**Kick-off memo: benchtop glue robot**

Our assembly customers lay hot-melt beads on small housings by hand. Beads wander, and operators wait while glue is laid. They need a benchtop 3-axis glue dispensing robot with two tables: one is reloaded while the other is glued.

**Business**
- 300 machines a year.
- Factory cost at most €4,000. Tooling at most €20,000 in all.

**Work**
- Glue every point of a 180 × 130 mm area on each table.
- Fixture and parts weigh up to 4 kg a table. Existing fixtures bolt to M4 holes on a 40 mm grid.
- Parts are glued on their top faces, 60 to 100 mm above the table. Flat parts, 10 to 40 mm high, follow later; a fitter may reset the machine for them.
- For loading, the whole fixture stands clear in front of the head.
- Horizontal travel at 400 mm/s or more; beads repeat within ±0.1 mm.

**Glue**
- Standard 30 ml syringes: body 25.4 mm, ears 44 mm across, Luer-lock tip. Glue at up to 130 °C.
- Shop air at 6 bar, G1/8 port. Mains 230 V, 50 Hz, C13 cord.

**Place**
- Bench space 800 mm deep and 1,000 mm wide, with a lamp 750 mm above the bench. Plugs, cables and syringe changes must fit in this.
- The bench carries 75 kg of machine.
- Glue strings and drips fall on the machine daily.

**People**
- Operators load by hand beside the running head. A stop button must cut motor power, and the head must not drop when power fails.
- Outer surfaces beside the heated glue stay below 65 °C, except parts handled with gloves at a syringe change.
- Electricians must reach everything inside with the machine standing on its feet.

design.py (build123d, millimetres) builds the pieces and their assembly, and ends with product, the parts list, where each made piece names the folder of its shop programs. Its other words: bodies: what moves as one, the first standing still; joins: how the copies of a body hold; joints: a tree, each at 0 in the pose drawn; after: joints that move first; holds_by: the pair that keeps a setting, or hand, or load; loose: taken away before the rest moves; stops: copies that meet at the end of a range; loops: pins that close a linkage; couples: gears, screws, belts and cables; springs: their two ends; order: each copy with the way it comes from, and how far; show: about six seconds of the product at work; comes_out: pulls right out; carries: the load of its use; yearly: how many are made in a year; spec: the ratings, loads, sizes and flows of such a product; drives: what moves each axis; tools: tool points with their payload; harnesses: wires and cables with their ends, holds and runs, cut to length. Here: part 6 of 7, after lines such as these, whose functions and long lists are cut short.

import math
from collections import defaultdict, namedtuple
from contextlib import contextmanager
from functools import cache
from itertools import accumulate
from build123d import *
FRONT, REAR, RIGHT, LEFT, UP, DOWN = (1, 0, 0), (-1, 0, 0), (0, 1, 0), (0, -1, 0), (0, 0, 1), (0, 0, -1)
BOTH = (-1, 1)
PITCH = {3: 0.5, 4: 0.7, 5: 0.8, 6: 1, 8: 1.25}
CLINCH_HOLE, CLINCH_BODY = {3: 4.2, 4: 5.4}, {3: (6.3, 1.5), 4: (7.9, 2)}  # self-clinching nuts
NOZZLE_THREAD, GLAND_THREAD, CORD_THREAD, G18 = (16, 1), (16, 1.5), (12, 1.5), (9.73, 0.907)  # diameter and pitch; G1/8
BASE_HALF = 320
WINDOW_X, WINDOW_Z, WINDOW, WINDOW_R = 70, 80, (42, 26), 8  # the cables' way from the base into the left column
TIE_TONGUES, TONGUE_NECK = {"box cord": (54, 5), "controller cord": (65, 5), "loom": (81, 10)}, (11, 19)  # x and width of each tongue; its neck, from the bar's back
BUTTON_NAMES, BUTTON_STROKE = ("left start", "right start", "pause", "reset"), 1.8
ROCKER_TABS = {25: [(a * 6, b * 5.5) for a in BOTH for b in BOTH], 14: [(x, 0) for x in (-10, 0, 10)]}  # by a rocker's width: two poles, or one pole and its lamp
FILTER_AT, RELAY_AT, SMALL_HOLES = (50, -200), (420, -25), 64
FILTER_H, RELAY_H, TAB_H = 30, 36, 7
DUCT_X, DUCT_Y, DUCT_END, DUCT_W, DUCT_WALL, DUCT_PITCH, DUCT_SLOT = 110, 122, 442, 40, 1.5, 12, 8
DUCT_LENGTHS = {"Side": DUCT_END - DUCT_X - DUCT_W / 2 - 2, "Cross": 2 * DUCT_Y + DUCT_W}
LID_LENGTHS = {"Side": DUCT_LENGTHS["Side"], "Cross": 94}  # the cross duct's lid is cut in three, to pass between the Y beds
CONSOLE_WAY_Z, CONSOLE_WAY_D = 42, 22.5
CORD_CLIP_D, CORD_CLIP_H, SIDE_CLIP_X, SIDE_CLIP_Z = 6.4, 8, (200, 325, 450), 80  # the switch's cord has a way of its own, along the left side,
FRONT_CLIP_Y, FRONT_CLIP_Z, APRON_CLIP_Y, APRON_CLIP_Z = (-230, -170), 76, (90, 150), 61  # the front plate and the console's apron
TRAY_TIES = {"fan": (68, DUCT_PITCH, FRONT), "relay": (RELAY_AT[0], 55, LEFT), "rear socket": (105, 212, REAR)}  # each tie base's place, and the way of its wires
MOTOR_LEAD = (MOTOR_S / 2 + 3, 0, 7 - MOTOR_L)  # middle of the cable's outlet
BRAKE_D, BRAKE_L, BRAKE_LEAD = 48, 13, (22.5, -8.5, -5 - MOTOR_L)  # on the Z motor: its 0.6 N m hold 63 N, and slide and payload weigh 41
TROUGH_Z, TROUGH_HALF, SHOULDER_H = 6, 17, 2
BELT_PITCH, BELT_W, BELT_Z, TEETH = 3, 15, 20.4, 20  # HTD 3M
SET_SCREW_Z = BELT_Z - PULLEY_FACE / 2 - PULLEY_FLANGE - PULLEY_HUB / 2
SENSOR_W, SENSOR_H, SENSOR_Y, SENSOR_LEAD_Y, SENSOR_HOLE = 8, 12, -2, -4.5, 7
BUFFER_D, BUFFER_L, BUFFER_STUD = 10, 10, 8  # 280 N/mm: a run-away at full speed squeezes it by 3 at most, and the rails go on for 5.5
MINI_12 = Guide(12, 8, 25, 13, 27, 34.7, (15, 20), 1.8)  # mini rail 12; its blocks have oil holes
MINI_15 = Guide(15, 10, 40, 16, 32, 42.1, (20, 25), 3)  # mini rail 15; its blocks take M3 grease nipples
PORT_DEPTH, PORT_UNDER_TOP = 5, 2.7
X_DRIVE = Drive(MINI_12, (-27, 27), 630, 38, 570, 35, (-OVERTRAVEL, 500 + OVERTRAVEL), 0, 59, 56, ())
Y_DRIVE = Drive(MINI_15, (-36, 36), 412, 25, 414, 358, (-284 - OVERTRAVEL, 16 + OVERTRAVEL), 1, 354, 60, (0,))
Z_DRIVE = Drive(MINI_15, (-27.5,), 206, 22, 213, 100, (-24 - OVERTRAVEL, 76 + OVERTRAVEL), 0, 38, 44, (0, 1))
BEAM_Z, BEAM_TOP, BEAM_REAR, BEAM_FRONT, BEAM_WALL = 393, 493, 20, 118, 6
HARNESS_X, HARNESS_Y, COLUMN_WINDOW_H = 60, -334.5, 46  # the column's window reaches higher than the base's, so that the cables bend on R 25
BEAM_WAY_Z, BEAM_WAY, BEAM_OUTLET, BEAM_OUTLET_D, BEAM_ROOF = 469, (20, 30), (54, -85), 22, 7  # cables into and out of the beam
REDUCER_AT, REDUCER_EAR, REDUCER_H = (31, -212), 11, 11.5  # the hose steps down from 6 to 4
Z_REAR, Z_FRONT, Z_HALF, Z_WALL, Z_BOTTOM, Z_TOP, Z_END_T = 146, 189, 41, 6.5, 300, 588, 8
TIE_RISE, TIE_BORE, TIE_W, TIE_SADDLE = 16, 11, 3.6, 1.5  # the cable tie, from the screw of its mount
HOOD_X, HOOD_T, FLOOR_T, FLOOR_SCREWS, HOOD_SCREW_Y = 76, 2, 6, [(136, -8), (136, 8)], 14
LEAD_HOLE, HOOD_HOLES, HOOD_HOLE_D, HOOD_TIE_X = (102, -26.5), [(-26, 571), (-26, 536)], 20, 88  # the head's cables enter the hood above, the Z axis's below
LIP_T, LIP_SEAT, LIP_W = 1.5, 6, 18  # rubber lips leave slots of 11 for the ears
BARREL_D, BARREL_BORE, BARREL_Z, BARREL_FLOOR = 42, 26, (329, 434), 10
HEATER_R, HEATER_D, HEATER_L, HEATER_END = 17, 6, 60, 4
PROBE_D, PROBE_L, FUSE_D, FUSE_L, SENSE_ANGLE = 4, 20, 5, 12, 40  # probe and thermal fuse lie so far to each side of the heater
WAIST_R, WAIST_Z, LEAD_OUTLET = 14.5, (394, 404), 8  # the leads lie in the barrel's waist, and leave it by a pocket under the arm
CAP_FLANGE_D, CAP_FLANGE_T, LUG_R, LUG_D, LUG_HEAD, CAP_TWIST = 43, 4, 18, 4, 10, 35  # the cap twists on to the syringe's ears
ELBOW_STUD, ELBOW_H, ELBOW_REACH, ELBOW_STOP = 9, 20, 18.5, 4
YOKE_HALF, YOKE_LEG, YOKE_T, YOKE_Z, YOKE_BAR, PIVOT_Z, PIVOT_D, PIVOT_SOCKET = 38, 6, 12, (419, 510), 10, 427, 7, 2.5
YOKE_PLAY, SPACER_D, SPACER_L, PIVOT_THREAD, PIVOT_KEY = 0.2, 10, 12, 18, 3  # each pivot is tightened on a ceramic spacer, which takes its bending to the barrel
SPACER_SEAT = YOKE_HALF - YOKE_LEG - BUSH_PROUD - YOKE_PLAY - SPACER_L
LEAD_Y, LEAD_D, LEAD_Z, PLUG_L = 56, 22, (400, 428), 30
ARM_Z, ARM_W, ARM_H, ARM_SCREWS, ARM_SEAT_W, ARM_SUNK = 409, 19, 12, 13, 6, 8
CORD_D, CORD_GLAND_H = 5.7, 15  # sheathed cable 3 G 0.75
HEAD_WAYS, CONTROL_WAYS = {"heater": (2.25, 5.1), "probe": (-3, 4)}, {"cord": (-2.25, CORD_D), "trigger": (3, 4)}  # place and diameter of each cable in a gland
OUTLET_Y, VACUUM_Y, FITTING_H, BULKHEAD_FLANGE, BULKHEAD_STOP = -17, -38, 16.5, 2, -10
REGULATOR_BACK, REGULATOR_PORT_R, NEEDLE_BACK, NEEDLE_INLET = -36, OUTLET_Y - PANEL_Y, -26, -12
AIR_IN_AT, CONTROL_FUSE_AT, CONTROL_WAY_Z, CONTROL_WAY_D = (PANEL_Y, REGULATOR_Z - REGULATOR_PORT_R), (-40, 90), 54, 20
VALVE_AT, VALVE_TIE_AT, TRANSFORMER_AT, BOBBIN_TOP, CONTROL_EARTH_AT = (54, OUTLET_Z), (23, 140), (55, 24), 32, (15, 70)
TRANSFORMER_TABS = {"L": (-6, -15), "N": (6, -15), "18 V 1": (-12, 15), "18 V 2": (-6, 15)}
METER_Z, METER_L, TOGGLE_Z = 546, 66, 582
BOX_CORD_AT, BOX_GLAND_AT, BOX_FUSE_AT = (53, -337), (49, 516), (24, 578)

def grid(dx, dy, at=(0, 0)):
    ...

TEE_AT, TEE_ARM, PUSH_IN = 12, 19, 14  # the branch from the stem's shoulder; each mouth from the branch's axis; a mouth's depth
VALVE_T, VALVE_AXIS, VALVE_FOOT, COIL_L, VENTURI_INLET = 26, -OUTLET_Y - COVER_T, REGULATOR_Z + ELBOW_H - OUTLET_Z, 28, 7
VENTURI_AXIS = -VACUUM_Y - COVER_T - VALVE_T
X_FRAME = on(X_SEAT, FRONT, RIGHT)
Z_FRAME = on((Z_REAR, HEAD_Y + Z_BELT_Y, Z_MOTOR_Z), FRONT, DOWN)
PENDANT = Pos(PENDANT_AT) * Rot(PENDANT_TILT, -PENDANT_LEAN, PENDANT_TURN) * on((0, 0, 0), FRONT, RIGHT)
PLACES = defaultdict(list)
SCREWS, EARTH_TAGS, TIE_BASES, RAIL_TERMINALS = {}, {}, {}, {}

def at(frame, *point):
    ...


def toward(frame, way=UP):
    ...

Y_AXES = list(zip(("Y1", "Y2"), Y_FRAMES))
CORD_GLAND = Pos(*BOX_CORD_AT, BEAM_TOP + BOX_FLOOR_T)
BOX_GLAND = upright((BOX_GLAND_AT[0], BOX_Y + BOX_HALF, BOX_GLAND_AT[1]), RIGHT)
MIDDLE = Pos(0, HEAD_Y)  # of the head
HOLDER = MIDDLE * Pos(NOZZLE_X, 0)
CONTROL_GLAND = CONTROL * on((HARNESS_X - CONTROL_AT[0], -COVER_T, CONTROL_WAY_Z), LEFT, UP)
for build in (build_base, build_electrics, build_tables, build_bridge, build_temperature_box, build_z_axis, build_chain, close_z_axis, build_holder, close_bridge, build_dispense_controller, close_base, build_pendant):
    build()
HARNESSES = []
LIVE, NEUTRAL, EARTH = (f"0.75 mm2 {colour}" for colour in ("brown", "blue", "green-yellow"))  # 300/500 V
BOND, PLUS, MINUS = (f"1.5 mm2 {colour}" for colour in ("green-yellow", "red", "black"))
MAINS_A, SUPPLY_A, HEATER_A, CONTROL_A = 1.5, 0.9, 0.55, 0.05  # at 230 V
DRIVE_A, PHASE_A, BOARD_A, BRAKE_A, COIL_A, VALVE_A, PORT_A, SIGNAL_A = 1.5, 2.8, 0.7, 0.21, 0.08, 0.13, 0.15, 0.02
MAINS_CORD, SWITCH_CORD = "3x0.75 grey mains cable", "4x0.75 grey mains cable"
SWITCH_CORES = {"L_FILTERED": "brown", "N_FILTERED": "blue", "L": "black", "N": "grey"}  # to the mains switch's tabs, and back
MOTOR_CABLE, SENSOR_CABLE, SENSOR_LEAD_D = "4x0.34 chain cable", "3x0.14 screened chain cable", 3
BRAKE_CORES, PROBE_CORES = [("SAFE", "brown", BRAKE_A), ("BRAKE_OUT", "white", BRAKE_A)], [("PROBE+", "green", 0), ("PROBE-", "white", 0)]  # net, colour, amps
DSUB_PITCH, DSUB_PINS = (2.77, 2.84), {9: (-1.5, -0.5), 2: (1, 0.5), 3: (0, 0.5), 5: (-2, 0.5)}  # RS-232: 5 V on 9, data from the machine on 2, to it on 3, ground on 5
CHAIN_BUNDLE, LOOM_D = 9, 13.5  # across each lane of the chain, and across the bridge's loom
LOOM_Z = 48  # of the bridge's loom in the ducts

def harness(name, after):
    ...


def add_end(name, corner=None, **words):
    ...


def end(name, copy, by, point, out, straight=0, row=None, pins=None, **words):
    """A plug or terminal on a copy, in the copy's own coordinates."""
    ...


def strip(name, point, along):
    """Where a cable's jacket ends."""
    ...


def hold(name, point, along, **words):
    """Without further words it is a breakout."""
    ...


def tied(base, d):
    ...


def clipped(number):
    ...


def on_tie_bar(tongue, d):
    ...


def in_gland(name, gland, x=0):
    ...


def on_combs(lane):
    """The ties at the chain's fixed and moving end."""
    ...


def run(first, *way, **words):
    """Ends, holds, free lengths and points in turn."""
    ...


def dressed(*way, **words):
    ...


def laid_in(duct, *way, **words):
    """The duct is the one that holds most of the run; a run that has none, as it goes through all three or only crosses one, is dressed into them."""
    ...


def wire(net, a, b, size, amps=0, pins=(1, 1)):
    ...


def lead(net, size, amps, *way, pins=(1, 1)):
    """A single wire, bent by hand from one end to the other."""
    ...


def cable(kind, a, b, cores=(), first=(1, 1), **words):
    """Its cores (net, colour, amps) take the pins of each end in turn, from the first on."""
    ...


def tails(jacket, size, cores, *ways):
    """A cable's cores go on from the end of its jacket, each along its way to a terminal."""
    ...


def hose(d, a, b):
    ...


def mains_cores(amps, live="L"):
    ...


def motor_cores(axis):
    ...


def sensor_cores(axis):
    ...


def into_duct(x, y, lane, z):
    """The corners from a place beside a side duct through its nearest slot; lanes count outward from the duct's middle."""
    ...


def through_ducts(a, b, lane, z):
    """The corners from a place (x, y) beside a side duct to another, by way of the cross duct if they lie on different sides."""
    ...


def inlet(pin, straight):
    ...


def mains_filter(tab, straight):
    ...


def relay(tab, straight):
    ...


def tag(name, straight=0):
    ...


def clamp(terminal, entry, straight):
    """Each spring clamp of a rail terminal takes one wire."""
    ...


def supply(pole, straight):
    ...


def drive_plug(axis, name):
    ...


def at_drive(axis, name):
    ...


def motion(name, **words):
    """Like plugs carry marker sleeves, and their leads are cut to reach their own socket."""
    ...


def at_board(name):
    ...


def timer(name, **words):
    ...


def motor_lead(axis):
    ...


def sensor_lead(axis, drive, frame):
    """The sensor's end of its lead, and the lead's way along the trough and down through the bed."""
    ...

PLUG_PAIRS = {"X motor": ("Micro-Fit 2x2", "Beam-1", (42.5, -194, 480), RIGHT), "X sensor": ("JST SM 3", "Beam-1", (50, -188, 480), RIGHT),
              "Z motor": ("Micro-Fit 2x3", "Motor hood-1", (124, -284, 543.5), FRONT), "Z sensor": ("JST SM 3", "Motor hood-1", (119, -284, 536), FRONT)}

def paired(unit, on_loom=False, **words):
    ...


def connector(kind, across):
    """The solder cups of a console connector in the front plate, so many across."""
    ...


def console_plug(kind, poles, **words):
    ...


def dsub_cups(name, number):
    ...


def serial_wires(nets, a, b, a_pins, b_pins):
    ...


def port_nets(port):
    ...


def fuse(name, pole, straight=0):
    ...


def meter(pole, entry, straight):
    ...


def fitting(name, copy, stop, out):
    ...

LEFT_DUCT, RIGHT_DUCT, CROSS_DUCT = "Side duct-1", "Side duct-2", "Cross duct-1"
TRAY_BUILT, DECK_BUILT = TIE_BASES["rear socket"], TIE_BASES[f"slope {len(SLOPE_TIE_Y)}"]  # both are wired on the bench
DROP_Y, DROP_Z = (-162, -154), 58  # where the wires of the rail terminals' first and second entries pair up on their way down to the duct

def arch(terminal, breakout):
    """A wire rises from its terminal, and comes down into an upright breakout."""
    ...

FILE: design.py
def wire_supply():
    harness("Supply cord", TRAY_BUILT)
    cores, first, last = mains_cores(SUPPLY_A), strip("at rail", (188, -256, 76), FRONT), strip("at supply", (244, -242, 50), (39, 14, -26))
    cable(MAINS_CORD, first, last, cores)
    dressed(first, (205, -256, 76), last)
    tails(first, 0.75, cores, [(164, -256, 76), clamp("L", 3, 14)], [(170, -256, 76), clamp("N", 3, 14)], [(175, -256, 76), (175, -254, 92), clamp("PE 3", 3, 32)])
    tails(last, 0.75, cores, [supply("L", 20)], [supply("N", 20)], [(256, -236, 24), (265, -224, 24), supply("PE", 25)])

    harness("24 V feed", TRAY_BUILT)  # 2.5 mm2 up to the fuses bears all that the supply gives
    lead("GND", "2.5 mm2 black", 2 * DRIVE_A, clamp("0 V 1", 3, 38), (241, -207, 98), supply("0 V 2", 50))
    lead("GND", "2.5 mm2 black", 2 * DRIVE_A + BOARD_A, clamp("0 V 2", 3, 17), (241, -217, 77), supply("0 V 1", 50))
    lead("24V_SUPPLY", "2.5 mm2 red", 4 * DRIVE_A, clamp("drive fuse", 2, 22), (241, -179, 82), supply("24 V 2", 50))
    lead("24V_SUPPLY", "2.5 mm2 red", BOARD_A, clamp("board fuse", 2, 17), (241, -188, 77), supply("24 V 1", 50))
    lead("PE>GND", BOND, 0, clamp("PE 3", 1, 14), clamp("0 V 1", 2, 14))  # earths the 24 V side (PELV), so that a fault from the mains blows the inlet's fuse

    harness("Drive power", TRAY_BUILT)
    fused, switched, relay_in, relay_out = clamp("drive fuse", 0, 15), clamp("24 V 2", 2, 26), relay("1 in", 28), relay("2 out", 28)
    at_rail, at_relay = hold("at rail", (203, DROP_Y[0], DROP_Z), DOWN), hold("at relay", (RELAY_AT[0], -72, 62), UP)
    laid_in(LEFT_DUCT, at_rail, (203, DROP_Y[0], 28), *through_ducts((203, DROP_Y[0]), RELAY_AT, 7, 28)[1:-1], (RELAY_AT[0], -72, 28), at_relay, cover="twisted")
    for terminal, breakout in ((fused, at_rail), (switched, at_rail), (relay_in, at_relay), (relay_out, at_relay)):
        arch(terminal, breakout)
    wire("24V_FUSED", fused, relay_in, PLUS, 4 * DRIVE_A)
    lead("24V_RELAY", PLUS, 4 * DRIVE_A, relay("1 out", 22), relay("2 in", 22))  # the two contacts lie in series
    wire("24V_DRIVES", relay_out, switched, PLUS, 4 * DRIVE_A)
    lead("24V_DRIVES", PLUS, 2 * DRIVE_A, clamp("24 V 2", 3, 11), (191, -239, 91), (185, -219, 91), clamp("24 V 1", 2, 11))
    for axis, block, entry, x, lane, z, duct in (("X", 2, 0, 191, -4, 28, LEFT_DUCT), ("Y1", 2, 1, 191, 6, 35, LEFT_DUCT),  # each drive has a twisted pair of its own
                                                 ("Z", 1, 0, 179, -4, 28, CROSS_DUCT), ("Y2", 1, 1, 179, 4, 28, None)):
        y, low, plug = DROP_Y[entry], 28 + 7 * entry, drive_plug(axis, "power")
        breakout = hold(f"{axis} pair", (x, y, DROP_Z), DOWN)
        laid_in(duct, breakout, (x, y, low), into_duct(x, y, lane, low)[1], *through_ducts((x, y), at_drive(axis, "power"), lane, z)[2:], plug, cover="twisted")
        for pin, (net, pole, size) in enumerate((("GND", "0 V", MINUS), ("24V_DRIVES", "24 V", PLUS)), 1):
            terminal = clamp(f"{pole} {block}", entry, 14 + 5 * entry)
            arch(terminal, breakout)
            wire(net, terminal, plug, size, DRIVE_A, (1, pin))

    harness("Board power", TRAY_BUILT)
    plug, breakout, (x, y) = motion("supply"), hold("at rail", (215, DROP_Y[1], DROP_Z), DOWN), at_board("supply")
    dressed(breakout, (215, DROP_Y[1], 42), (215, -135, 42), (165, -135, 42), *through_ducts((215, DROP_Y[1]), (x, y), 13, 26.5)[2:-1], (x + 1, 156, 27), (x, 156, 66), (x, y, 66), plug, cover="twisted")
    for pin, (net, terminal, colour) in enumerate((("INLET", clamp("board fuse", 0, 14), "red"), ("GND", clamp("0 V 2", 2, 20), "black")), 1):
        arch(terminal, breakout)
        wire(net, terminal, plug, f"0.75 mm2 {colour}", BOARD_A, (1, pin))


def wire_tray_signals():
    harness("Step leads", TRAY_BUILT)  # current loops into the drives' opto inputs, twisted with their 5 V
    for axis, lane, z, duct in (("X", -10, 35, CROSS_DUCT), ("Y1", -10, 39, None), ("Z", 0, 36, None), ("Y2", -11, 36, RIGHT_DUCT)):
        board, drive = motion(f"{axis} step"), drive_plug(axis, "step")
        way = through_ducts(at_board(f"{axis} step"), at_drive(axis, "step"), lane, z)
        laid_in(duct, board, *(way[::3] if axis == "Z" else way), drive, cover="twisted")
        for pin, (net, colour) in enumerate((("+5V", "red"), (f"{axis}_STEP_OUT", "white"), (f"{axis}_DIR_OUT", "yellow"), ("DISABLE_OUT", "violet")), 1):
            wire(net, board, drive, f"0.25 mm2 {colour}", SIGNAL_A * (3 if pin == 1 else 1), (pin, pin))

    harness("Relay lead", TRAY_BUILT)
    board, tie, breakout = motion("relay"), tied("relay", 4), hold("at relay", (RELAY_AT[0], 20, 60), UP)
    laid_in(RIGHT_DUCT, board, *through_ducts(at_board("relay"), TRAY_TIES["relay"][:2], -10, 37), tie)
    dressed(tie, (RELAY_AT[0], 20, 27), breakout, cover="ties")
    for pin, net, tab, colour, amps, rise in ((1, "CHECK_IN", "check 1", "white", SIGNAL_A, 28), (2, "GND", "check 2", "black", SIGNAL_A, 28), (5, "SAFE", "coil +", "red", COIL_A, 21), (6, "RELAY_OUT", "coil -", "violet", COIL_A, 21)):
        terminal = relay(tab, rise)
        dressed(breakout, (RELAY_AT[0], 20, terminal.corner[2]), terminal)
        wire(net, board, terminal, f"0.34 mm2 {colour}", amps, (pin, 1))


def wire_mains():
    """No mains core lies in a duct: from the corner with the inlet, filter and terminals it goes on in sheathed cords."""
    harness("Mains inlet leads", "@electrics")
    lead("L_INLET", LIVE, MAINS_A, inlet("L", 23), mains_filter("L in", 21))
    lead("N_INLET", NEUTRAL, MAINS_A, inlet("N", 23), mains_filter("N in", 22))
    lead("PE", BOND, 0, inlet("PE", 22), (45, -253, 89), tag("inlet", 26))

    harness("Earth bonds", "@electrics")
    lead("PE", BOND, 0, tag("tray", 10), (128, -235, 27), (134, -235, 76), clamp("PE 1", 3, 16))
    lead("PE", BOND, 0, mains_filter("PE", 22), (40, -201, 73), (100, -203, 73), clamp("PE 1", 2, 15))
    lead("PE", BOND, 0, tag("frame", 15), (14, -168, 58), (80, -168, 58), (110, -187, 70), clamp("PE 1", 1, 15))
    front, rail = tag("front plate", 17), clamp("PE 3", 0, 14)
    laid_in(LEFT_DUCT, rail, (168, DROP_Y[1], 74), (167, DROP_Y[1], 53), (167, -110, 53), (DUCT_END + 10, -110, 53), (475, -90, 53), front)
    wire("PE", rail, front, BOND)
    lead("PE", BOND, 0, tag("to side", 22.5), tag("side"))

    harness("Switch cord", "@electrics")
    first, last, cups = strip("at rail", (186, -282, SIDE_CLIP_Z), FRONT), strip("at front", (502, -158, FRONT_CLIP_Z), RIGHT), connector("Switch", 2)
    cable(SWITCH_CORD, first, last, [(net, colour, MAINS_A) for net, colour in SWITCH_CORES.items()])
    run(first, 14, clipped(1), 126, clipped(2), 126, clipped(3), 85, (487, -267, 78), clipped(4), 60, clipped(5), 12, last)
    sleeve = hold("sleeve", (80, -196, 80), (1, -1, 0))
    dressed(sleeve, (160, -282, SIDE_CLIP_Z), first, cover="grey sleeve")
    terminals = mains_filter("L out", 28), mains_filter("N out", 23), clamp("L", 2, 36), clamp("N", 2, 33)
    for terminal, *way in zip(terminals, ((70, -189, 81), (70, -186, 79), (164, -282, 84), (171, -282, 84)), (sleeve, sleeve, first, first)):
        dressed(terminal, *way)
    dressed(last, (502, -146, FRONT_CLIP_Z), (474, -DUCT_Y, 62), (474, -DUCT_Y, CONSOLE_WAY_Z), cups)
    for pin, (terminal, (net, colour)) in enumerate(zip(terminals, SWITCH_CORES.items()), 1):
        wire(net, terminal, first, f"0.75 mm2 {colour}", MAINS_A, (1, pin))
        wire(net, last, cups, f"0.75 mm2 {colour}", MAINS_A, (pin, pin))


def wire_y_axes():
    for (axis, frame), duct in zip(Y_AXES, (LEFT_DUCT, RIGHT_DUCT)):
        harness(f"{axis} motor lead", "@electrics")
        motor, drive, side = motor_lead(axis), drive_plug(axis, "motor"), math.copysign(1, frame.position.Y)
        laid_in(duct, motor, (DUCT_X + 20, side * (DUCT_Y + 13), 53), (DUCT_X + 50, side * (DUCT_Y + 13), 48), *into_duct(*at_drive(axis, "motor"), 13, 41)[::-1], drive)
        cable("4x0.34 cable", motor, drive, motor_cores(axis))

    for axis, frame in Y_AXES:  # the sensors' leads keep out of the ducts, away from the motors'
        harness(f"{axis} sensor lead", "@electrics")
        (sensor, through_bed), plug = sensor_lead(axis, Y_DRIVE, frame), motion(f"{axis} home", fitted_in_place=True)
        if axis == "Y1":
            ties = [tied(base, SENSOR_LEAD_D) for base in ("Y1 sensor", "front left", "front right", "Y2 bed front", "Y2 bed rear")]
            run(sensor, 95, *through_bed, (418, -130, 86), ties[0], 105, ties[1], 101, ties[2], 130, ties[3], 111, ties[4], 110, (286, 150, 62), plug)
        else:
            run(sensor, 110, *through_bed, (388, 126, 86), tied("Y2 sensor", SENSOR_LEAD_D), 105, (298, 149, 62), plug)
        cable("3x0.14 cable", sensor, plug, sensor_cores(axis), d=SENSOR_LEAD_D)


def wire_rear_plate():
    harness("Fan lead", "@electrics")
    fan, plug, tie = end("fan", "Fan-1", "lead", (14, -27, 25), UP, row=FRONT), motion("fan"), tied("fan", 2.5)
    run(fan, 41, tie)
    laid_in(CROSS_DUCT, tie, (DUCT_X - 12, DUCT_PITCH, 33), (DUCT_X - 12, DUCT_Y + 12, 33), *into_duct(*at_board("fan"), 12, 33)[::-1], plug)
    for pin, (net, colour) in enumerate((("+24V", "red"), ("GND", "black")), 1):
        wire(net, fan, plug, f"AWG24 {colour}", COIL_A, (pin, pin))

    harness("Rear socket lead", "@electrics")
    plug, cups = motion("pendant"), dsub_cups("rear socket", 1)
    run(plug, 60, tied("rear socket", 2.5), 120, cups, cover="twisted")
    serial_wires(port_nets("PENDANT"), plug, cups, range(1, 5), DSUB_PINS)


# The button connector's poles 1 to 12: net, colour, amps, and the pin at the motion board; 13 to 16 serve the front socket
BUTTON_POLES = [*[pole for k, colour in enumerate(("white", "yellow", "violet", "grey"), 1) for pole in ((f"BUTTON_{k}_IN", colour, SIGNAL_A, 2 * k - 1), ("GND", "black", SIGNAL_A, 2 * k))],
                ("+24V", "red", BRAKE_A + COIL_A, 1), ("SAFE", "orange", BRAKE_A + COIL_A, 2), ("STOP_IN", "pink", SIGNAL_A, 4), ("GND", "black", SIGNAL_A, 5)]
SERIAL_POLES = range(13, 17)


def wire_console():
    harness("Button loom", "@electrics")
    buttons, stop, serial, cups = motion("buttons"), motion("stop"), motion("front socket"), connector("Button", 4)
    joint = hold("joint", (385, DUCT_Y, 31.5), FRONT)
    for plug, name in ((buttons, "buttons"), (stop, "stop"), (serial, "front socket")):
        laid_in(RIGHT_DUCT, plug, *into_duct(*at_board(name), 0, 31.5), joint, **({"cover": "twisted"} if plug is serial else {}))
    dressed(joint, (DUCT_END - 10, DUCT_Y, 31.5), (465, DUCT_Y, CONSOLE_WAY_Z), cups, cover="ties")
    for pole, (net, colour, amps, pin) in enumerate(BUTTON_POLES, 1):
        wire(net, buttons if pole <= 8 else stop, cups, f"0.25 mm2 {colour}", amps, (pin, pole))
    serial_wires(port_nets("FRONT"), serial, cups, range(1, 5), SERIAL_POLES)

    # Between its plug and its first hold each of the console's harnesses lies in a loop, so that the deck draws out 120 with the plugs in
    harness("Console loom", DECK_BUILT)
    plug, port, fork = console_plug("Button", 16), dsub_cups("front socket", 2), hold("fork", (540, 85, CONSOLE_WAY_Z), LEFT)
    keys = [end(f"{name} button", f"Push button-{k}", "solder", (0, -1.4, -35), LEFT, row=FRONT, pitch=9.5) for k, name in enumerate(BUTTON_NAMES, 1)]
    stop = end("stop button", "Stop button body-1", "solder", (0, 0, -34), (0, -1, -1), pins=dict(enumerate(grid(7, 8), 1)))
    ties = [tied(f"slope {k}", d) for k, d in enumerate((2.5, 4, 6, 5, 4.5, 2.5), 1)]
    run(plug, 19, fork, cover="braid")
    run(fork, 245, (546, 20, 33), (549, -35, 40), (551, -38, 78), ties[1], cover="braid")
    run(fork, 210, (545, 25, 45), (549, 0, 74), (558, 25, 102), ties[2], cover="braid")
    run(ties[1], 81, ties[0], 110, (545, -190, 88), (528, -197, 60), port, cover="twisted")
    run(ties[2], 54, ties[3], 51, ties[4], 51, ties[5])
    for tie, length, terminal in zip(ties[1:], (65, 50, 46, 50, 50), (*keys[:3], stop, keys[3])):
        run(tie, length, terminal)
    for k, (net, colour, amps, _) in enumerate(BUTTON_POLES):
        terminal, pin = (keys[k // 2], k % 2 + 1) if k < 8 else (stop, k - 7)
        wire(net, plug, terminal, f"0.25 mm2 {colour}", amps, (k + 1, pin))
    serial_wires(port_nets("FRONT"), plug, port, SERIAL_POLES, DSUB_PINS)

    harness("Console cord", DECK_BUILT)
    plug, jacket, cores = console_plug("Switch", 4), strip("at switch", (548, 158, APRON_CLIP_Z), RIGHT), [(net, colour, MAINS_A) for net, colour in SWITCH_CORES.items()]
    cable(SWITCH_CORD, plug, jacket, cores)
    run(plug, 260, (532, -62, 70), (531, -12, 118), (535, 42, 84), clipped(6), 60, clipped(7), 8, jacket)
    flags = [end(f"switch {k}", "Mains switch-1", "flag 4.8", (x, y, -24), (0, math.copysign(1, y), 0), 12) for k, (x, y) in enumerate(ROCKER_TABS[25], 1)]
    tails(jacket, 0.75, cores, [(546, 165, 58), (534, 174, 29), (534, 213, 29), flags[0]], [(544, 165, 59), flags[1]], [(546, 165, 62), (534, 180, 67), (534, 213, 67), flags[2]], [(545, 165, 60), flags[3]])

    harness("Deck bond", DECK_BUILT)
    deck, frame = tag("deck"), tag("to deck")
    run(deck, 235, (540, -270, 32), (535, -298, 62), (526, -270, 93), frame)
    wire("PE", deck, frame, BOND)


# ---------------------------------------------------------------- Harnesses of the bridge and the head


def up_the_column(tongue, y):
    """A cable's way from its tongue of the tie bar through the window, and up."""
    return [(TIE_TONGUES[tongue][0], *p) for p in ((8 - BASE_HALF, WINDOW_Z - 1), (y, WINDOW_Z + 35))]


def wire_bridge():
    """Sensors and trigger run beside the motors' cables, so they are screened; each screen goes to 0 V at the motion board."""
    harness("X motor lead", TIE_BASES["beam 2"])
    motor, plug = motor_lead("X"), paired("X motor")
    run(motor, 140, (34, -190, 440), (35, -163, 458), plug)
    cable("4x0.34 cable", motor, plug, motor_cores("X"))

    harness("Z motor lead", "@motor hood")
    motor, brake = end("Z motor", "Brake motor case-1", "lead", Vector(MOTOR_LEAD) + (0, 0, 5), UP, row=RIGHT), end("brake", "Motor brake-1", "lead", BRAKE_LEAD, FRONT, 10, UP)
    plug, joint = paired("Z motor"), hold("joint", (126, -274, 558), FRONT)
    run(motor, 27, joint, 32, (140, -279, 551), plug)
    dressed(brake, joint)
    for pin, (net, colour, amps) in enumerate(motor_cores("Z"), 1):
        wire(net, motor, plug, f"AWG22 {colour}", amps, (pin, pin))
    for pin, (net, colour, amps) in enumerate(BRAKE_CORES, 1):
        wire(net, brake, plug, f"AWG24 {colour}", amps, (pin, pin + 4))

    for axis, drive, frame, after, length, way in (("X", X_DRIVE, X_FRAME, TIE_BASES["beam 2"], 155, [(62, -205, 438), (43, -162, 459)]), ("Z", Z_DRIVE, Z_FRAME, "@motor hood", 110, [(132, -254, 511), (140, -276, 520)])):
        harness(f"{axis} sensor lead", after)
        (sensor, through_bed), plug = sensor_lead(axis, drive, frame), paired(f"{axis} sensor", fitted_in_place=True)
        run(sensor, length, *through_bed, *way, plug)
        cable("3x0.14 cable", sensor, plug, sensor_cores(axis), d=SENSOR_LEAD_D)

    harness("Column bond", "@bridge")
    lead("PE", BOND, 0, tag("column", 14), (44, -252, 473), (50, -246, 455), (70, -232, 455), tag("to column", 15))

    harness("Bridge loom", "@cable chain")
    y, z = DUCT_Y, LOOM_Z
    first, second, third = (hold(f"branch {k}", (x, y, z), REAR) for k, x in enumerate((355, 230, 150), 1))
    fourth, earthed = hold("branch 4", (DUCT_X, -y - 28, z - 4), LEFT), hold("earth branch", (103, -195, 52), (-1, -3, 1))
    tie, riser, crown = on_tie_bar("loom", LOOM_D), hold("trigger branch", (TIE_TONGUES["loom"][0], HARNESS_Y, 205), UP), hold("X branch", (HARNESS_X - 2, -275, 476), RIGHT)
    (fixed, moving), at_hatch, in_hood = on_combs("Z axis"), tied("X plugs", 9), tied("hood", 8)
    laid_in(RIGHT_DUCT, first, second, third)
    laid_in(CROSS_DUCT, third, (DUCT_X, y, z), fourth)
    run(fourth, 47, earthed, 87, tie, cover="braid")
    run(tie, 180, *up_the_column("loom", HARNESS_Y), riser, 330, (79, HARNESS_Y, 340), (HARNESS_X + 8, HARNESS_Y, 420), (HARNESS_X, -BASE_HALF, 472), crown, cover="braid")
    run(crown, 61.5, tied("in beam", CHAIN_BUNDLE), 199, (55, -115, 472), (*BEAM_OUTLET, BEAM_TOP - BEAM_ROOF / 2), fixed)
    run(fixed, 427, moving, chain=True)
    run(moving, 115, (55, -283, 578), (52, -289, 560), (58, -283, 541), in_hood)

    brake, trigger, rail, beam = motion("brake"), motion("trigger"), clamp("PE 1", 0, 14), tag("bridge", 28)
    at_timer, gland = timer("trigger", fitted_in_place=True, after="@dispense controller"), in_gland("gland", "Controller gland-1", CONTROL_WAYS["trigger"][0])
    HARNESSES[-1]["holds"][gland]["after"] = "@dispense controller"
    plugs = {unit: paired(unit, on_loom=True) for unit in PLUG_PAIRS}
    for name, length, branch in (("brake", 66, first), ("trigger", 80, first), ("X home", 70, second), ("Z home", 80, second)):
        run(motion(name), length, into_duct(*at_board(name), 0, 37)[0], branch)
    run(drive_plug("Z", "motor"), 62, into_duct(*at_drive("Z", "motor"), 0, 41)[0], third)
    run(drive_plug("X", "motor"), 160, (216, -100, 41), (185, -y, z), (135, -y, z), fourth)
    dressed(rail, (125, -168, 68), (110, -174, 56), earthed)
    dressed(crown, (64, -250, 476), beam)
    run(riser, 95, (70, -329, 255), gland, 95, (67, -402, 296), at_timer)
    run(crown, 38.5, at_hatch, 37.2, plugs["X motor"])
    run(at_hatch, 38.3, plugs["X sensor"])
    run(in_hood, 29.4, plugs["Z motor"])
    run(in_hood, 19.2, plugs["Z sensor"])
    for axis in "XZ":
        cable(MOTOR_CABLE, drive_plug(axis, "motor"), plugs[f"{axis} motor"], motor_cores(axis))
        cable(SENSOR_CABLE, motion(f"{axis} home"), plugs[f"{axis} sensor"], sensor_cores(axis))
    cable("2x0.14 chain cable", brake, plugs["Z motor"], BRAKE_CORES, (1, 5))
    cable("2x0.14 screened cable", trigger, at_timer, [("SAFE>TRIGGER_PLUS", "brown", SIGNAL_A), ("TRIGGER_OUT>TRIGGER_MINUS", "white", SIGNAL_A)])
    wire("PE", rail, beam, BOND)


def column_cord(tongue, entry, amps, start, bow, length, *way):
    """A cord's cores at the rail terminals, and its way to the tie bar; the earth core lies in a bow, so that it lets go last."""
    jacket, tie, (_, y, z) = strip("at rail", start, REAR), on_tie_bar(tongue, CORD_D), start
    tails(jacket, 0.75, mains_cores(amps), [clamp("L", entry, z - 62)], [clamp("N", entry, z - 59)], [(150, y, z), (152, y + bow, z - 3), (160, y + bow, z - 16), clamp("PE 2", entry, z - 76)])
    run(jacket, length, *way, tie)
    return jacket, tie


def wire_temperature_box():
    harness("Box cord", "@box gland side")
    first, tie = column_cord("box cord", 0, HEATER_A, (140, -180, 91), 25, 150, (95, -192, 95), (61, -235, 90))
    last, gland = strip("in box", at(CORD_GLAND, 0, 0, CORD_GLAND_H + 2), UP), in_gland("gland", "Cord gland-1")
    cable(MAINS_CORD, first, last, mains_cores(HEATER_A))
    run(tie, 482, *up_the_column("box cord", -338), (50, -338, 200), (49, -338, 300), (51, -338, 440), gland, 13, last)
    tails(last, 0.75, mains_cores(HEATER_A), [(*BOX_CORD_AT, 575), (88, -332, 575), fuse("Heater fuse", 0, 26)], [meter("N", 0, 14)],
          [(*BOX_CORD_AT, 534), (56, -351, 534), (57, -350, 507.5), (122, -346, 507.5), tag("box", 22)])

    harness("Box leads", "@box gland side")  # those to its back are long enough to plug on before it is shut
    toggle = [end(f"toggle {k + 1}", "Heater switch contacts-1", "solder", (-4.7 * k, 0, -13.9), DOWN, 9) for k in (0, 1)]
    lead("L_BOX", LIVE, HEATER_A, fuse("Heater fuse", 1, 20), (118, -309, 580), (118, -324, 580), (92, -324, 582), (92, -338, 582), toggle[0])
    lead("L_METER", LIVE, HEATER_A, toggle[1], (49, -348, 581), meter("L", 0, 13))
    lead("L_METER", LIVE, HEATER_A, meter("L", 1, 18), meter("relay common", 0, 18))  # feeds the volt-free contact
    lead("PE", EARTH, 0, tag("to box back", 6), (72, -366, 520), (75, -367, 548), (54, -367, 530), tag("box back", 30))
    lead("PE", EARTH, 0, tag("to box front", 5), (108, -366, 520), (106, -366, TOGGLE_Z), end("front lug", "Earth lug-1", "solder", (13.75, 0, -7), DOWN, 12))


def wire_head():
    """Heater, probe and air run over the beam, through the chain and the motor's hood to the tie. Their loops from there serve the Z stroke; for a lower head plate the bow before the tie gives up 55."""
    harness("Head cables", "Lead gland-1")
    plug = end("holder plug", "Lead gland-1", "M17 5", (0, 0, 12), UP, on="Lead socket-1", drawn="Lead gland-1", fitted_in_place=True, amps=5)
    reducer, cap = fitting("reducer", "Hose reducer-1", (0, 2 + PUSH_IN, REDUCER_H), RIGHT), fitting("air cap", "Elbow collar-1", (0, 0, 3), UP)
    heater, probe = (strip(f"{name} jacket", at(BOX_GLAND, x, 0, -9), LEFT) for name, (x, _) in HEAD_WAYS.items())
    first, (fixed, moving) = tied("beam 1", CHAIN_BUNDLE), on_combs("head")
    tie = hold("head tie", at(PLACES["Cable tie"][0], 0, TIE_SADDLE / 2, TIE_W / 2), toward(PLACES["Cable tie"][0]), by="Cable tie-1")
    run(heater, 13, in_gland("heater gland", "Box gland-1", HEAD_WAYS["heater"][0]), 141, first)
    run(probe, 13, in_gland("probe gland", "Box gland-1", HEAD_WAYS["probe"][0]), 141, first)
    run(reducer, 37.5, first, 48, tied("beam 2", CHAIN_BUNDLE), 82.5, fixed)
    run(fixed, 427, moving, chain=True)
    run(moving, 285, (48, -271, 577), at(MIDDLE, HOOD_X, *HOOD_HOLES[0]), at(MIDDLE, *LEAD_HOLE, Z_TOP + Z_END_T / 2), (117, -293, 615), (139, -313, 628), (169, -324, 630), (199, -318, 622), tie)
    run(tie, 265, (238, -181, 607), (260, -157, 583), (276, -161, 546), plug)
    run(tie, 370, (232, -165, 550), (243, -141, 496), (265, -147, 440), (293, -190, 414), cap)
    heater_cores = mains_cores(HEATER_A, "L_HEATER")
    cable("3x0.5 black chain cable", heater, plug, heater_cores, d=HEAD_WAYS["heater"][1])
    cable("2x0.14 black screened type K chain cable", probe, plug, PROBE_CORES, (1, 4), d=HEAD_WAYS["probe"][1])  # its screen is clamped to the plug's earthed shell
    hose(4, reducer, cap)
    tails(heater, 0.5, heater_cores, [(43, -321, 530), meter("relay NO", 0, 18)], [(41, -328, 519), (42, -350, 530), meter("N", 1, 17)],
          [(50, -324, 511), (62, -322, 510), (64, -309, 516), (80, -309, 519), (80, -321, 519), (69, -324, 518), tag("to heater", 13)])
    tails(probe, 0.14, PROBE_CORES, [(52, -317, 516), meter("probe +", 0, 13)], [(52, -318, 516), meter("probe -", 0, 8)])

    harness("Outlet hose", "Controller cover-1")  # from the dispense controller's outlet round the temperature box
    outlet, reducer = fitting("outlet", "Outlet collar-1", (0, 0, 3), UP), fitting("reducer", "Hose reducer-1", (0, -2 - PUSH_IN, REDUCER_H), LEFT)
    run(outlet, 420, (205, -380, 410), (185, -390, 458), (120, -392, 484), (30, -392, 520), (8, -340, 518), tied("hose", 6), 47.5, reducer)
    hose(6, outlet, reducer)


def wire_holder():
    """PTFE leads go from the socket through the arm into the barrel's waist: live to the thermal fuse and on to the heater, neutral to the heater, earth to the barrel, and the probe's pair."""
    def in_waist(angle, z, r=HEATER_R):
        return at(HOLDER * Rot(0, 0, -angle), 0, r, z)

    def from_socket(pole, across, up, **words):
        """A cup of the socket, which is soldered on when the leads are through, and its lane in the arm's sleeve."""
        x, shift = across * 0.9, up * 0.9
        cup = end(f"socket {pole}", "Lead socket insert-1", "solder", (x * 1.5, -shift * 1.5, 0), DOWN, after="@lead housing", **words)
        return cup, at(HOLDER, x * 1.5, LEAD_Y - shift * 1.5, ARM_Z + shift), at(HOLDER, x, HEATER_R + 0.5 - shift, ARM_Z + shift)

    low, high = WAIST_Z[0] + 3.5, WAIST_Z[1] - 2.5
    live, neutral, earth = (f"0.5 mm2 {colour} PTFE" for _, colour, _ in mains_cores(HEATER_A))
    for unit, copy, length, angle, net, size, socket, side in (("Thermal fuse", "Thermal fuse-1", FUSE_L, SENSE_ANGLE, "L_HEATER", live, ("L", 1, -1), 1),
                                                               ("Heater", "Heater end-1", HEATER_END, 0, "N", neutral, ("N", 1, 1), -1)):
        harness(f"{unit} leads", "Heater keeper-1")  # their second leads go round the waist, and meet in a sleeved butt splice
        leads, (cup, *way) = end("leads", copy, "lead", (0, 0, length), UP, row=FRONT, pitch=1.6), from_socket(*socket)
        splice = add_end("splice", by="splice", on="Barrel-1", body="Z slide", at=in_waist(180, low + 1), along=[side, 0, 0], **({"mates": "Thermal fuse leads.splice"} if side < 0 else {}))
        fork = hold("fork", in_waist(angle, WAIST_Z[0] + 0.5), UP)
        dressed(leads, fork)
        dressed(cup, *way, *([in_waist(10, high), in_waist(angle, high)] if angle else []), fork)
        dressed(fork, in_waist(angle, low + 1), *[in_waist(side * a, low + 1, WAIST_R + 1.2) for a in range(angle + 25, 160, 25)], splice)
        wire(net, cup, leads, size, HEATER_A)
        wire("L_FUSED", splice, leads, live, HEATER_A, (1, 2))
    harness("Barrel bond", "Heater keeper-1")
    lead("PE", earth, 0, *from_socket("PE", -1, -1), in_waist(-10, high), in_waist(-35, high), in_waist(-60, high), in_waist(-88, high - 2), tag("barrel"))
    harness("Probe lead", "Heater keeper-1")
    (cups, *way), probe = from_socket("probe", -1, 1, row=FRONT, pitch=2), end("probe", "Temperature probe-1", "lead", (0, 0, PROBE_L), UP, 46, FRONT, pitch=1)
    dressed(cups, *way, in_waist(-8, low + 1), probe)
    for pin, (net, colour, amps) in enumerate(PROBE_CORES, 1):
        wire(net, cups, probe, f"AWG26 {colour} PTFE", amps, (pin, pin))

# ---------------------------------------------------------------- Harnesses of the dispense controller and the pendant


def wire_dispense_controller():
    def transformer(tab, straight=9):
        return end(f"transformer {tab}", "Transformer coil-1", "solder", (*TRANSFORMER_TABS[tab], BOBBIN_TOP + TAB_H), UP, straight)

    def power_switch(tab, straight):
        return end(f"power switch {tab + 1}", "Controller switch-2", "spade 4.8", (*ROCKER_TABS[14][tab], -18), DOWN, straight)

    harness("Controller leads", "Controller rim-1")
    plug, winding = timer("supply"), end("transformer 18 V", "Transformer coil-1", "solder", (-9, 15, BOBBIN_TOP + TAB_H), UP, 12, FRONT, pitch=6)
    dressed(winding, (50, -407, 286), plug)
    for pin, net in enumerate(("AC_1>INLET", "AC_2"), 1):
        wire(net, winding, plug, "0.5 mm2 yellow", 0.44, (pin, pin))
    mode = end("mode switch", "Controller switch-1", "solder", (-5, 0, -26), DOWN, row=FRONT, pitch=10)
    dial = end("time dial", "Time potentiometer-1", "solder", (0, -13, -3), DOWN, row=FRONT, pitch=5)
    valve = end("valve", "Valve coil-1", "lead", (-14, 0, COIL_L / 2), REAR, row=RIGHT)
    run(mode, 60, (92, -394, 281), timer("mode"))
    run(dial, 70, (105, -394, 288), timer("dial"))
    run(valve, 68, (26, -367, 398), tied("valve", 2.5), 85, (28, -370, 326), (38, -392, 319), timer("valve"))
    for name, unit, amps, nets in (("mode", mode, SIGNAL_A, {"MODE": "white", "GND": "black"}), ("dial", dial, SIGNAL_A, {"+5V": "red", "DIAL": "white", "GND": "black"}),
                                   ("valve", valve, VALVE_A, {"+24V": "red", "VALVE_OUT": "black"})):
        for pin, (net, colour) in enumerate(nets.items(), 1):
            wire(net, unit, timer(name), f"AWG24 {colour}", amps, (pin, pin))

    harness("Controller cord", "@dispense controller")
    first, tie = column_cord("controller cord", 1, CONTROL_A, (140, -192, 88), -23, 125, (100, -206, 89), (71, -241, 85))
    x = CONTROL_WAYS["cord"][0]
    last, gland = strip("in controller", at(CONTROL_GLAND, x, 0, 14), LEFT), in_gland("gland", "Controller gland-1", x)
    cable(MAINS_CORD, first, last, mains_cores(CONTROL_A))
    run(tie, 262, *up_the_column("controller cord", -333), (HARNESS_X, -330, 245), gland, 10, last)
    tails(last, 0.75, mains_cores(CONTROL_A), [(58, -400, 269), (56, -403, 290), fuse("Controller fuse", 0, 26)], [(63, -404, 268), transformer("N")], [(59, -384, 270), (22, -388, 272), (17, -382, 240), tag("controller", 33)])
    lead("L_CONTROLLER", LIVE, CONTROL_A, fuse("Controller fuse", 1, 20), (70, -409, 312), (108, -406, 266), power_switch(0, 24))
    lead("L_TRANSFORMER", LIVE, CONTROL_A, power_switch(1, 30), (94, -409, 240), (58, -409, 238), transformer("L", 11))
    lead("N", NEUTRAL, CONTROL_A, transformer("N"), (92, -403, 227), (95, -374, 230), power_switch(2, 32))  # for the switch's lamp

    harness("Controller tubes", "Stem elbow-1")  # each runs straight from fitting to fitting
    stop, in_elbow, in_bulkhead, in_fitting = TEE_ARM - PUSH_IN, ((ELBOW_STOP, 0, ELBOW_H), FRONT), ((0, 0, BULKHEAD_STOP), DOWN), ((0, 0, 2), UP)
    for a, length, b in ((fitting("air inlet", "Bulkhead-2", *in_bulkhead), 65, fitting("tee", "Air tee-1", (0, 0, TEE_AT + stop), UP)),
                         (fitting("regulator tap", "Air elbow body-1", *in_elbow), 58, fitting("gauge", "Air elbow body-2", *in_elbow)),
                         (fitting("regulator", "Air fitting-2", *in_fitting), 51.5, fitting("valve inlet", "Air elbow body-3", *in_elbow)),
                         (fitting("valve outlet", "Air fitting-3", *in_fitting), 68, fitting("air outlet", "Bulkhead-1", *in_bulkhead)),
                         (fitting("tee branch", "Air tee-1", (stop, 0, TEE_AT), FRONT), 45.2, fitting("needle inlet", "Stem elbow-1", (stop, 0, 0), FRONT)),  # suck-back
                         (fitting("needle outlet", "Needle valve-1", (0, 0, NEEDLE_BACK + PUSH_IN), DOWN), 74.5, fitting("venturi inlet", "Venturi-1", (VENTURI_INLET, 0, VENTURI_AXIS), FRONT)),
                         (fitting("venturi outlet", "Venturi-1", (-VENTURI_INLET, 0, VENTURI_AXIS), REAR), 37, fitting("exhaust", "Bulkhead-3", *in_bulkhead))):  # all exhaust leaves through the rear wall
        run(a, length, b)
        hose(6, a, b)


def wire_pendant():
    harness("Pendant leads", "@pendant board")  # long enough to solder with the shells apart
    pads, cups = add_end("pads", board="Pendant board-1", ref="J1", out=toward(PENDANT, DOWN)), dsub_cups("pendant socket", 3)
    run(pads, 105, *[at(PENDANT, x, y, -18) for x, y in ((8, 42), (6, 62), (-8, 52))], cups)
    serial_wires(("+5V", "BASE_IN", "BASE_OUT", "GND"), pads, cups, range(1, 5), DSUB_PINS)

    harness("Pendant cable", "D-sub plug-3")  # ready-made, pin to pin; it hangs in a turn beside the base, and runs in a long bight on the bench to the rear socket
    pendant, base = (end(name, f"D-sub plug-{plug}", "D-sub 9", (0, 0, 33), UP, on=f"D-sub socket-{socket}", drawn=f"D-sub plug-{plug}") for name, plug, socket in (("pendant", 1, 3), ("base", 3, 1)))
    run(pendant, 1300, (184, 346, 74), (203, 363, 45), (212, 372, 78), (195, 349, 106), (180, 334, 78), (208, 350, 28), (360, 345, 3), (440, 390, 3), (370, 440, 3), (-20, 365, 3), (-90, 290, 40), base)
    cable("4x0.14 black screened cable", pendant, base, d=4.5, amps=PORT_A)


for connect in (wire_supply, wire_tray_signals, wire_mains, wire_y_axes, wire_rear_plate, wire_console, wire_bridge, wire_temperature_box, wire_holder, wire_head, wire_dispense_controller, wire_pendant):
    connect()


# ---------------------------------------------------------------- What is made and what is bought

ALUMINIUM, PROFILE, SHEET, STEEL = "aluminium 6061-T6", "aluminium 6063-T6", "aluminium 5052-H32", "steel DC01"
ANODISED, GREY, BLACK, OFF_WHITE, BLUE = "anodised aluminium", "#d5d7d6 paint", "black plastic", "#e9e8dc plastic", "#1440b4 plastic"


def made(material, finish, *names, **words):
    return {name: {"folder": name.lower().replace(" ", "_"), "material": material, "finish": finish, **words} for name in names}


def bought(name, material, finish, grams, *threads, **words):
    return {"bought": name, "material": material, "finish": finish, "grams": grams, **({"threads": list(threads)} if threads else {}), **words}


def thread(male, d, pitch, start, way, length):
    return {"male": male, "d": d, "pitch": pitch, "from": list(start), "to": [s + w * length for s, w in zip(start, way)]}


def male(d, pitch, z0, z1, x=0, y=0):
    return thread(True, d, pitch, (x, y, z0), UP, z1 - z0)


def female(d, pitch, z0, z1, x=0, y=0):
    return thread(False, d, pitch, (x, y, z0), UP, z1 - z0)


MOTOR = "hybrid stepper motor NEMA 23 x 56, 1.8 deg, 2.8 A, 1.2 N m, D shaft 8"  # it comes with 0.5 m of cable; the one with the brake has loose leads
BRAKE_MOTOR = f"{MOTOR}, with flat spring-applied brake 48 x 13, 0.6 N m, 24 V 5 W"
STOP = "emergency stop switch for hole 16, mushroom 30, twist release, 2 NC, 5 A"
BUTTON = "flush push button switch for hole 19, momentary, 5 A"
MAINS_SWITCH = "two-pole lit rocker switch for cut-out 28.5 x 22, 16 A, 230 V"
SMALL_SWITCH = "one-pole lit rocker switch 31 x 14, cut-out 28.5 x 11, 10 A, 230 V"
METER = "temperature controller 48 x 48, 230 V, type K input, relay 3 A, twin push-in terminals"
TOGGLE = "miniature toggle switch M6 x 0.75, 3 A, 230 V"
GAUGE = "panel pressure gauge 40, 0 to 10 bar, back entry"
REGULATOR = "panel pressure regulator G1/8, relieving, 0.5 to 7 bar"
FITTING, AIR_ELBOW, ELBOW_FITTING = "push-in fitting G1/8 for tube 6", "push-in elbow G1/8 for tube 6", "push-in elbow G1/8 for tube 4, 150 C"
VALVE, NEEDLE = "solenoid valve 3/2, G1/8, 24 V 3 W, 8 bar", "panel needle valve M10, push-in 6, knurled spindle 6"
FILTER, TRANSFORMER = "mains filter 230 V, 6 A, flanged", "transformer EI 48, 230 V to 18 V, 8 VA, flanged"
HEATER = "cartridge heater 6 x 60, 230 V 120 W, with ceramic end and PTFE leads"
SYRINGE = "hot-melt syringe 30 ml with piston, ears and Luer lock, 180 C"
LEAD_SOCKET, LEAD_PLUG = (f"circular {half} M16, 4 poles and a leading earth on its shell, 250 V, 5 A" for half in ("panel connector", "cable connector"))
GLAND = "cable gland M16 x 1.5 for two cables, 5 to 6 and 4"
BULKHEAD = "bulkhead fitting M14, G1/8 port to push-in 6"
POT = "potentiometer 16 mm, 100 k, knurled shaft 6"
CONSOLE_POLES = {"Switch": "4 poles, 250 V, 10 A", "Button": "16 poles, 50 V, 3 A"}
GROMMETS = {"Sensor grommet": (SENSOR_HOLE, TROUGH_Z), "Beam grommet": (BEAM_OUTLET_D, BEAM_ROOF), "Column grommet": (CONTROL_WAY_D, 6),
            "Top grommet": (HOOD_HOLE_D, Z_END_T), "Hood grommet": (HOOD_HOLE_D, HOOD_T)}  # hole and panel

PIECES = {
    **made(PROFILE, ANODISED, "Left base side", "Right base side", "Y bed", "Y cover", "Left column", "Right column", "Beam", "Z housing"),
    **made(ALUMINIUM, ANODISED, "Rear plate", "Front plate", "Idler fork", "Stop block", "Belt anchor", "Y carriage", "Riser", "Y end block", "Table", "X carriage", "X cover block", "Saddle",
           "Motor floor", "Z carriage", "Z bottom plate", "Z top plate", "Head plate", "Holder bracket", "Box floor", "Box roof", "Air cap", "Lead housing"),
    **made(SHEET, ANODISED, "Belt clamp", "Y end plate", "Column cap", "Motor hatch", "Z cover", "Motor hood", "Box front", "Box back", "Box side", "Box gland side"),
    **made(STEEL, GREY, "Deck", "Console rib", "X cover", "Pendant hook"),
    **made(STEEL, "#dcd8dc paint", "Controller cover"),
    **made(STEEL, "#16301f paint", "Console end"),
    **made(STEEL, "black paint", "Controller chassis"),
    **made(ALUMINIUM, "black paint", "Controller stay"),
    **made("galvanised steel DX51D", "zinc steel", "Tray", "Supply plate", "Home flag", "Tie bar"),
    **made("FR4", "green plastic", "Motion board", "Timer board", "Pendant board"),
    **made("PA12", OFF_WHITE, "Pendant front", "Pendant back"),
    **made("resin", "#4a3e3e plastic", "Pendant bezel"),
    **made("acrylic", BLACK, "Controller rim"),
    **made("PTFE", "white plastic", "Jacket", "Nozzle cone"),
    **made("brass C360", "brass", "Yoke"),
    **made(ALUMINIUM, ANODISED, "Barrel", threads=[female(*NOZZLE_THREAD, 0, BARREL_FLOOR),
                                                   *[thread(False, 5, PITCH[5], (0, s * SPACER_SEAT, PIVOT_Z - BARREL_Z[0]), (0, -s, 0), SPACER_SEAT - BARREL_BORE / 2) for s in BOTH]]),
    **made("stainless steel 304", "stainless steel", "Nozzle", threads=[male(*NOZZLE_THREAD, 0, BARREL_FLOOR - 0.5)]),
    **made("stainless steel 304", "stainless steel", "Cap lug", threads=[male(3, PITCH[3], 0, -CAP_FLANGE_T)]),
    **made("PEEK", "#ddd6c6 plastic", "Heat pad", "Lead arm", "Heater keeper"),
    **made("PEEK", BLACK, "Yoke bush"),
    **made("stainless steel 304", "stainless steel", "Yoke pivot", threads=[male(5, PITCH[5], 0, -PIVOT_THREAD)]),
    **made("stainless steel 304", "stainless steel", "Spring post", threads=[male(4, PITCH[4], 0, -7)]),
    **made("spring steel", "steel", "Z spring"),
    **{name: {"bought": standard, "finish": "blackened steel" if name == "Cap screw M8x30" else "stainless steel"} for name, standard in SCREWS.items()},
    "Button screw M4x12": {"bought": "ISO7380 M4x12", "material": "PEEK", "finish": BLACK},  # it pegs the jacket to the barrel, and its head stays cool
    "Bearing outer ring": {"bought": "BEARING 685"},
    "Bearing inner ring": {"bought": "BEARING 685"},
    "Dowel": {"bought": "ISO2338 4x10"},
    "Idler pin": {"bought": "ISO2338 5x26"},
    "Earth stud": {"bought": "STUD M4x12"},
    "Nut M3": {"bought": "ISO4032 M3"},
    "Nut M4": {"bought": "ISO4032 M4"},
    **{f"Clinch nut M{d}": {"bought": f"CLINCH M{d}"} for d in CLINCH_HOLE},
    "Standoff": {"bought": "STANDOFF M3x10"},
    "Cap seal": {"bought": "ORING 19x2", "material": "FKM rubber"},
    "Shim": bought("shim ring 5 x 7 x 0.5", "steel", "steel", 0.1),
    "Idler spacer": bought("aluminium spacer 7 x 5.1 x 9", "aluminium", "aluminium", 0.45),
    "Toothed washer": bought("toothed lock washer DIN 6798 A 4.3", "steel", "zinc steel", 0.14),
    "Small toothed washer": bought("toothed lock washer DIN 6798 A 3.2", "steel", "zinc steel", 0.06),
    "Earth tag": bought("crimp ring terminal M4, 1.5 mm2", "copper", "zinc steel", 0.9),
    "Controller spacer": bought("aluminium spacer 10 x 5.3 x 5", "aluminium", "aluminium", 0.8),
    "Yoke spacer": bought("steatite spacer 10 x 5.3 x 12", "ceramic steatite", "white paint", 1.8),
    "Slot nut": bought("T-slot nut for profile, slot 8, M8, steel", "steel", "zinc steel", 12.6, female(8, PITCH[8], 1.2, -6.4)),
    "Foot": bought("rubber foot 25 x 18 with stud M6 x 10", "rubber", "grey rubber", 16, male(6, PITCH[6], 0, 10)),
    "Buffer": bought("polyurethane buffer 10 x 10, 90 Shore A, with stud M4 x 8", "rubber", "black rubber", 2.5, male(4, PITCH[4], 0, -BUFFER_STUD)),
    "Motor case": bought(MOTOR, "steel", "black paint", 676),
    "Motor shaft": bought(MOTOR, "steel", "steel", 24),
    "Brake motor case": bought(BRAKE_MOTOR, "steel", "black paint", 676),
    "Brake motor shaft": bought(BRAKE_MOTOR, "steel", "steel", 24),
    "Motor brake": bought(BRAKE_MOTOR, "steel", "zinc steel", 150),
    "Idler": bought("toothed idler pulley HTD 3M, 20 teeth, for belt 15, with seats for two bearings 685", "aluminium", "aluminium", 9),
    "Pulley": bought("timing pulley HTD 3M, 20 teeth, for belt 15, bore 8", "aluminium", "aluminium", 15, *[thread(False, 4, PITCH[4], (0, 0, SET_SCREW_Z), way, 8.5) for way in (FRONT, RIGHT)]),
    **{f"{kind} rail": bought(f"miniature guide rail {d.guide.width} x {d.rail_l}", "steel", "steel", round(d.rail_l * grams)) for kind, d, grams in (("X", X_DRIVE, 0.65), ("Y", Y_DRIVE, 1.06), ("Z", Z_DRIVE, 1.06))},
    **{f"Ball block {g.width}": bought(f"ball block with wipers for miniature guide rail {g.width}", "steel", "steel", grams, *[female(3, PITCH[3], g.top, g.top - 4, *p) for p in grid(*g.holes)],
                                       *[thread(False, g.port, PITCH[g.port], (s * g.long / 2, 0, g.top - PORT_UNDER_TOP), (-s, 0, 0), PORT_DEPTH) for s in BOTH if g.port in PITCH])
       for g, grams in ((MINI_12, 34), (MINI_15, 59))},
    "Dust lip": bought(f"rubber strip {LIP_T} x {LIP_W}, {Z_TOP - Z_BOTTOM} long", "rubber", "black rubber", 9),
    "Grease nipple": bought("grease nipple M3", "brass", "brass", 0.4, male(3, PITCH[3], 0, -4)),
    **{f"{kind} belt": bought(f"open timing belt HTD 3M-15, {2 * d.centres + TEETH * BELT_PITCH} long", "rubber", "black rubber", round(0.07 * d.centres), flexible=True) for kind, d in (("X", X_DRIVE), ("Y", Y_DRIVE), ("Z", Z_DRIVE))},
    "Home sensor": bought("inductive proximity sensor 26 x 8 x 12, 24 V NPN, 2.5 mm, with 1 m of cable", "PBT", BLACK, 12),
    **{name: bought("closed drag chain 18 x 37 inside, R 41, pitch 22, with end brackets and their combs", "PA6-GF30", BLACK, 10) for name in ("Chain link", "Chain fixed end", "Chain moving end")},
    **{name: bought(f"rubber grommet for hole {hole}, panel {panel}", "rubber", "black rubber", round(hole * (panel + 8) / 170, 1)) for name, (hole, panel) in GROMMETS.items()},
    "Harness sleeve": bought("rubber sleeve grommet for cut-out 42 x 26, 30 long", "rubber", "black rubber", 5),
    "Beam inlet grommet": bought("oval rubber grommet for slot 20 x 30, panel 6", "rubber", "black rubber", 2),
    "Tie bar spacer": bought("aluminium spacer 8 x 4.3 x 5", "aluminium", "aluminium", 0.5),
    "Lead sleeve": bought("silicone-coated glass sleeving 5 x 0.25, 200 C, 32 long", "silicone", "white plastic", 0.2),
    "Lagging": bought("aerogel insulating felt 4 thick, 650 C, cut 104 x 145", "felt", "light grey paint", 10),
    "Nozzle felt": bought("aerogel insulating felt 4 thick, 650 C, cut as two nested cones", "felt", "light grey paint", 2.5),
    "Cord clip": bought("nylon cable clip 6.4, self-adhesive", "PA6", BLACK, 0.7),
    "Tie base": bought("cable tie base 19 x 19, self-adhesive", "PA6", BLACK, 0.8),
    **{f"{kind} duct": bought(f"slotted wiring duct 40 x 40, {length:g} long", "PVC", "grey plastic", round(0.16 * length)) for kind, length in DUCT_LENGTHS.items()},
    **{f"{kind} duct lid": bought(f"lid for wiring duct 40, {length:g} long", "PVC", "grey plastic", round(0.09 * length)) for kind, length in LID_LENGTHS.items()},
    "Tie mount": bought("cable tie mount, screwed M3", "PA6", "white plastic", 0.6),
    "Cable tie": bought("cable tie 3.6 x 100, trimmed", "PA6", BLACK, 0.3, flexible=True),
    "Mains inlet": bought("IEC appliance inlet C14, 10 A, with fuse 5 x 20, 5 A slow, screwed, 4.8 mm tabs", "PA6", BLACK, 18),
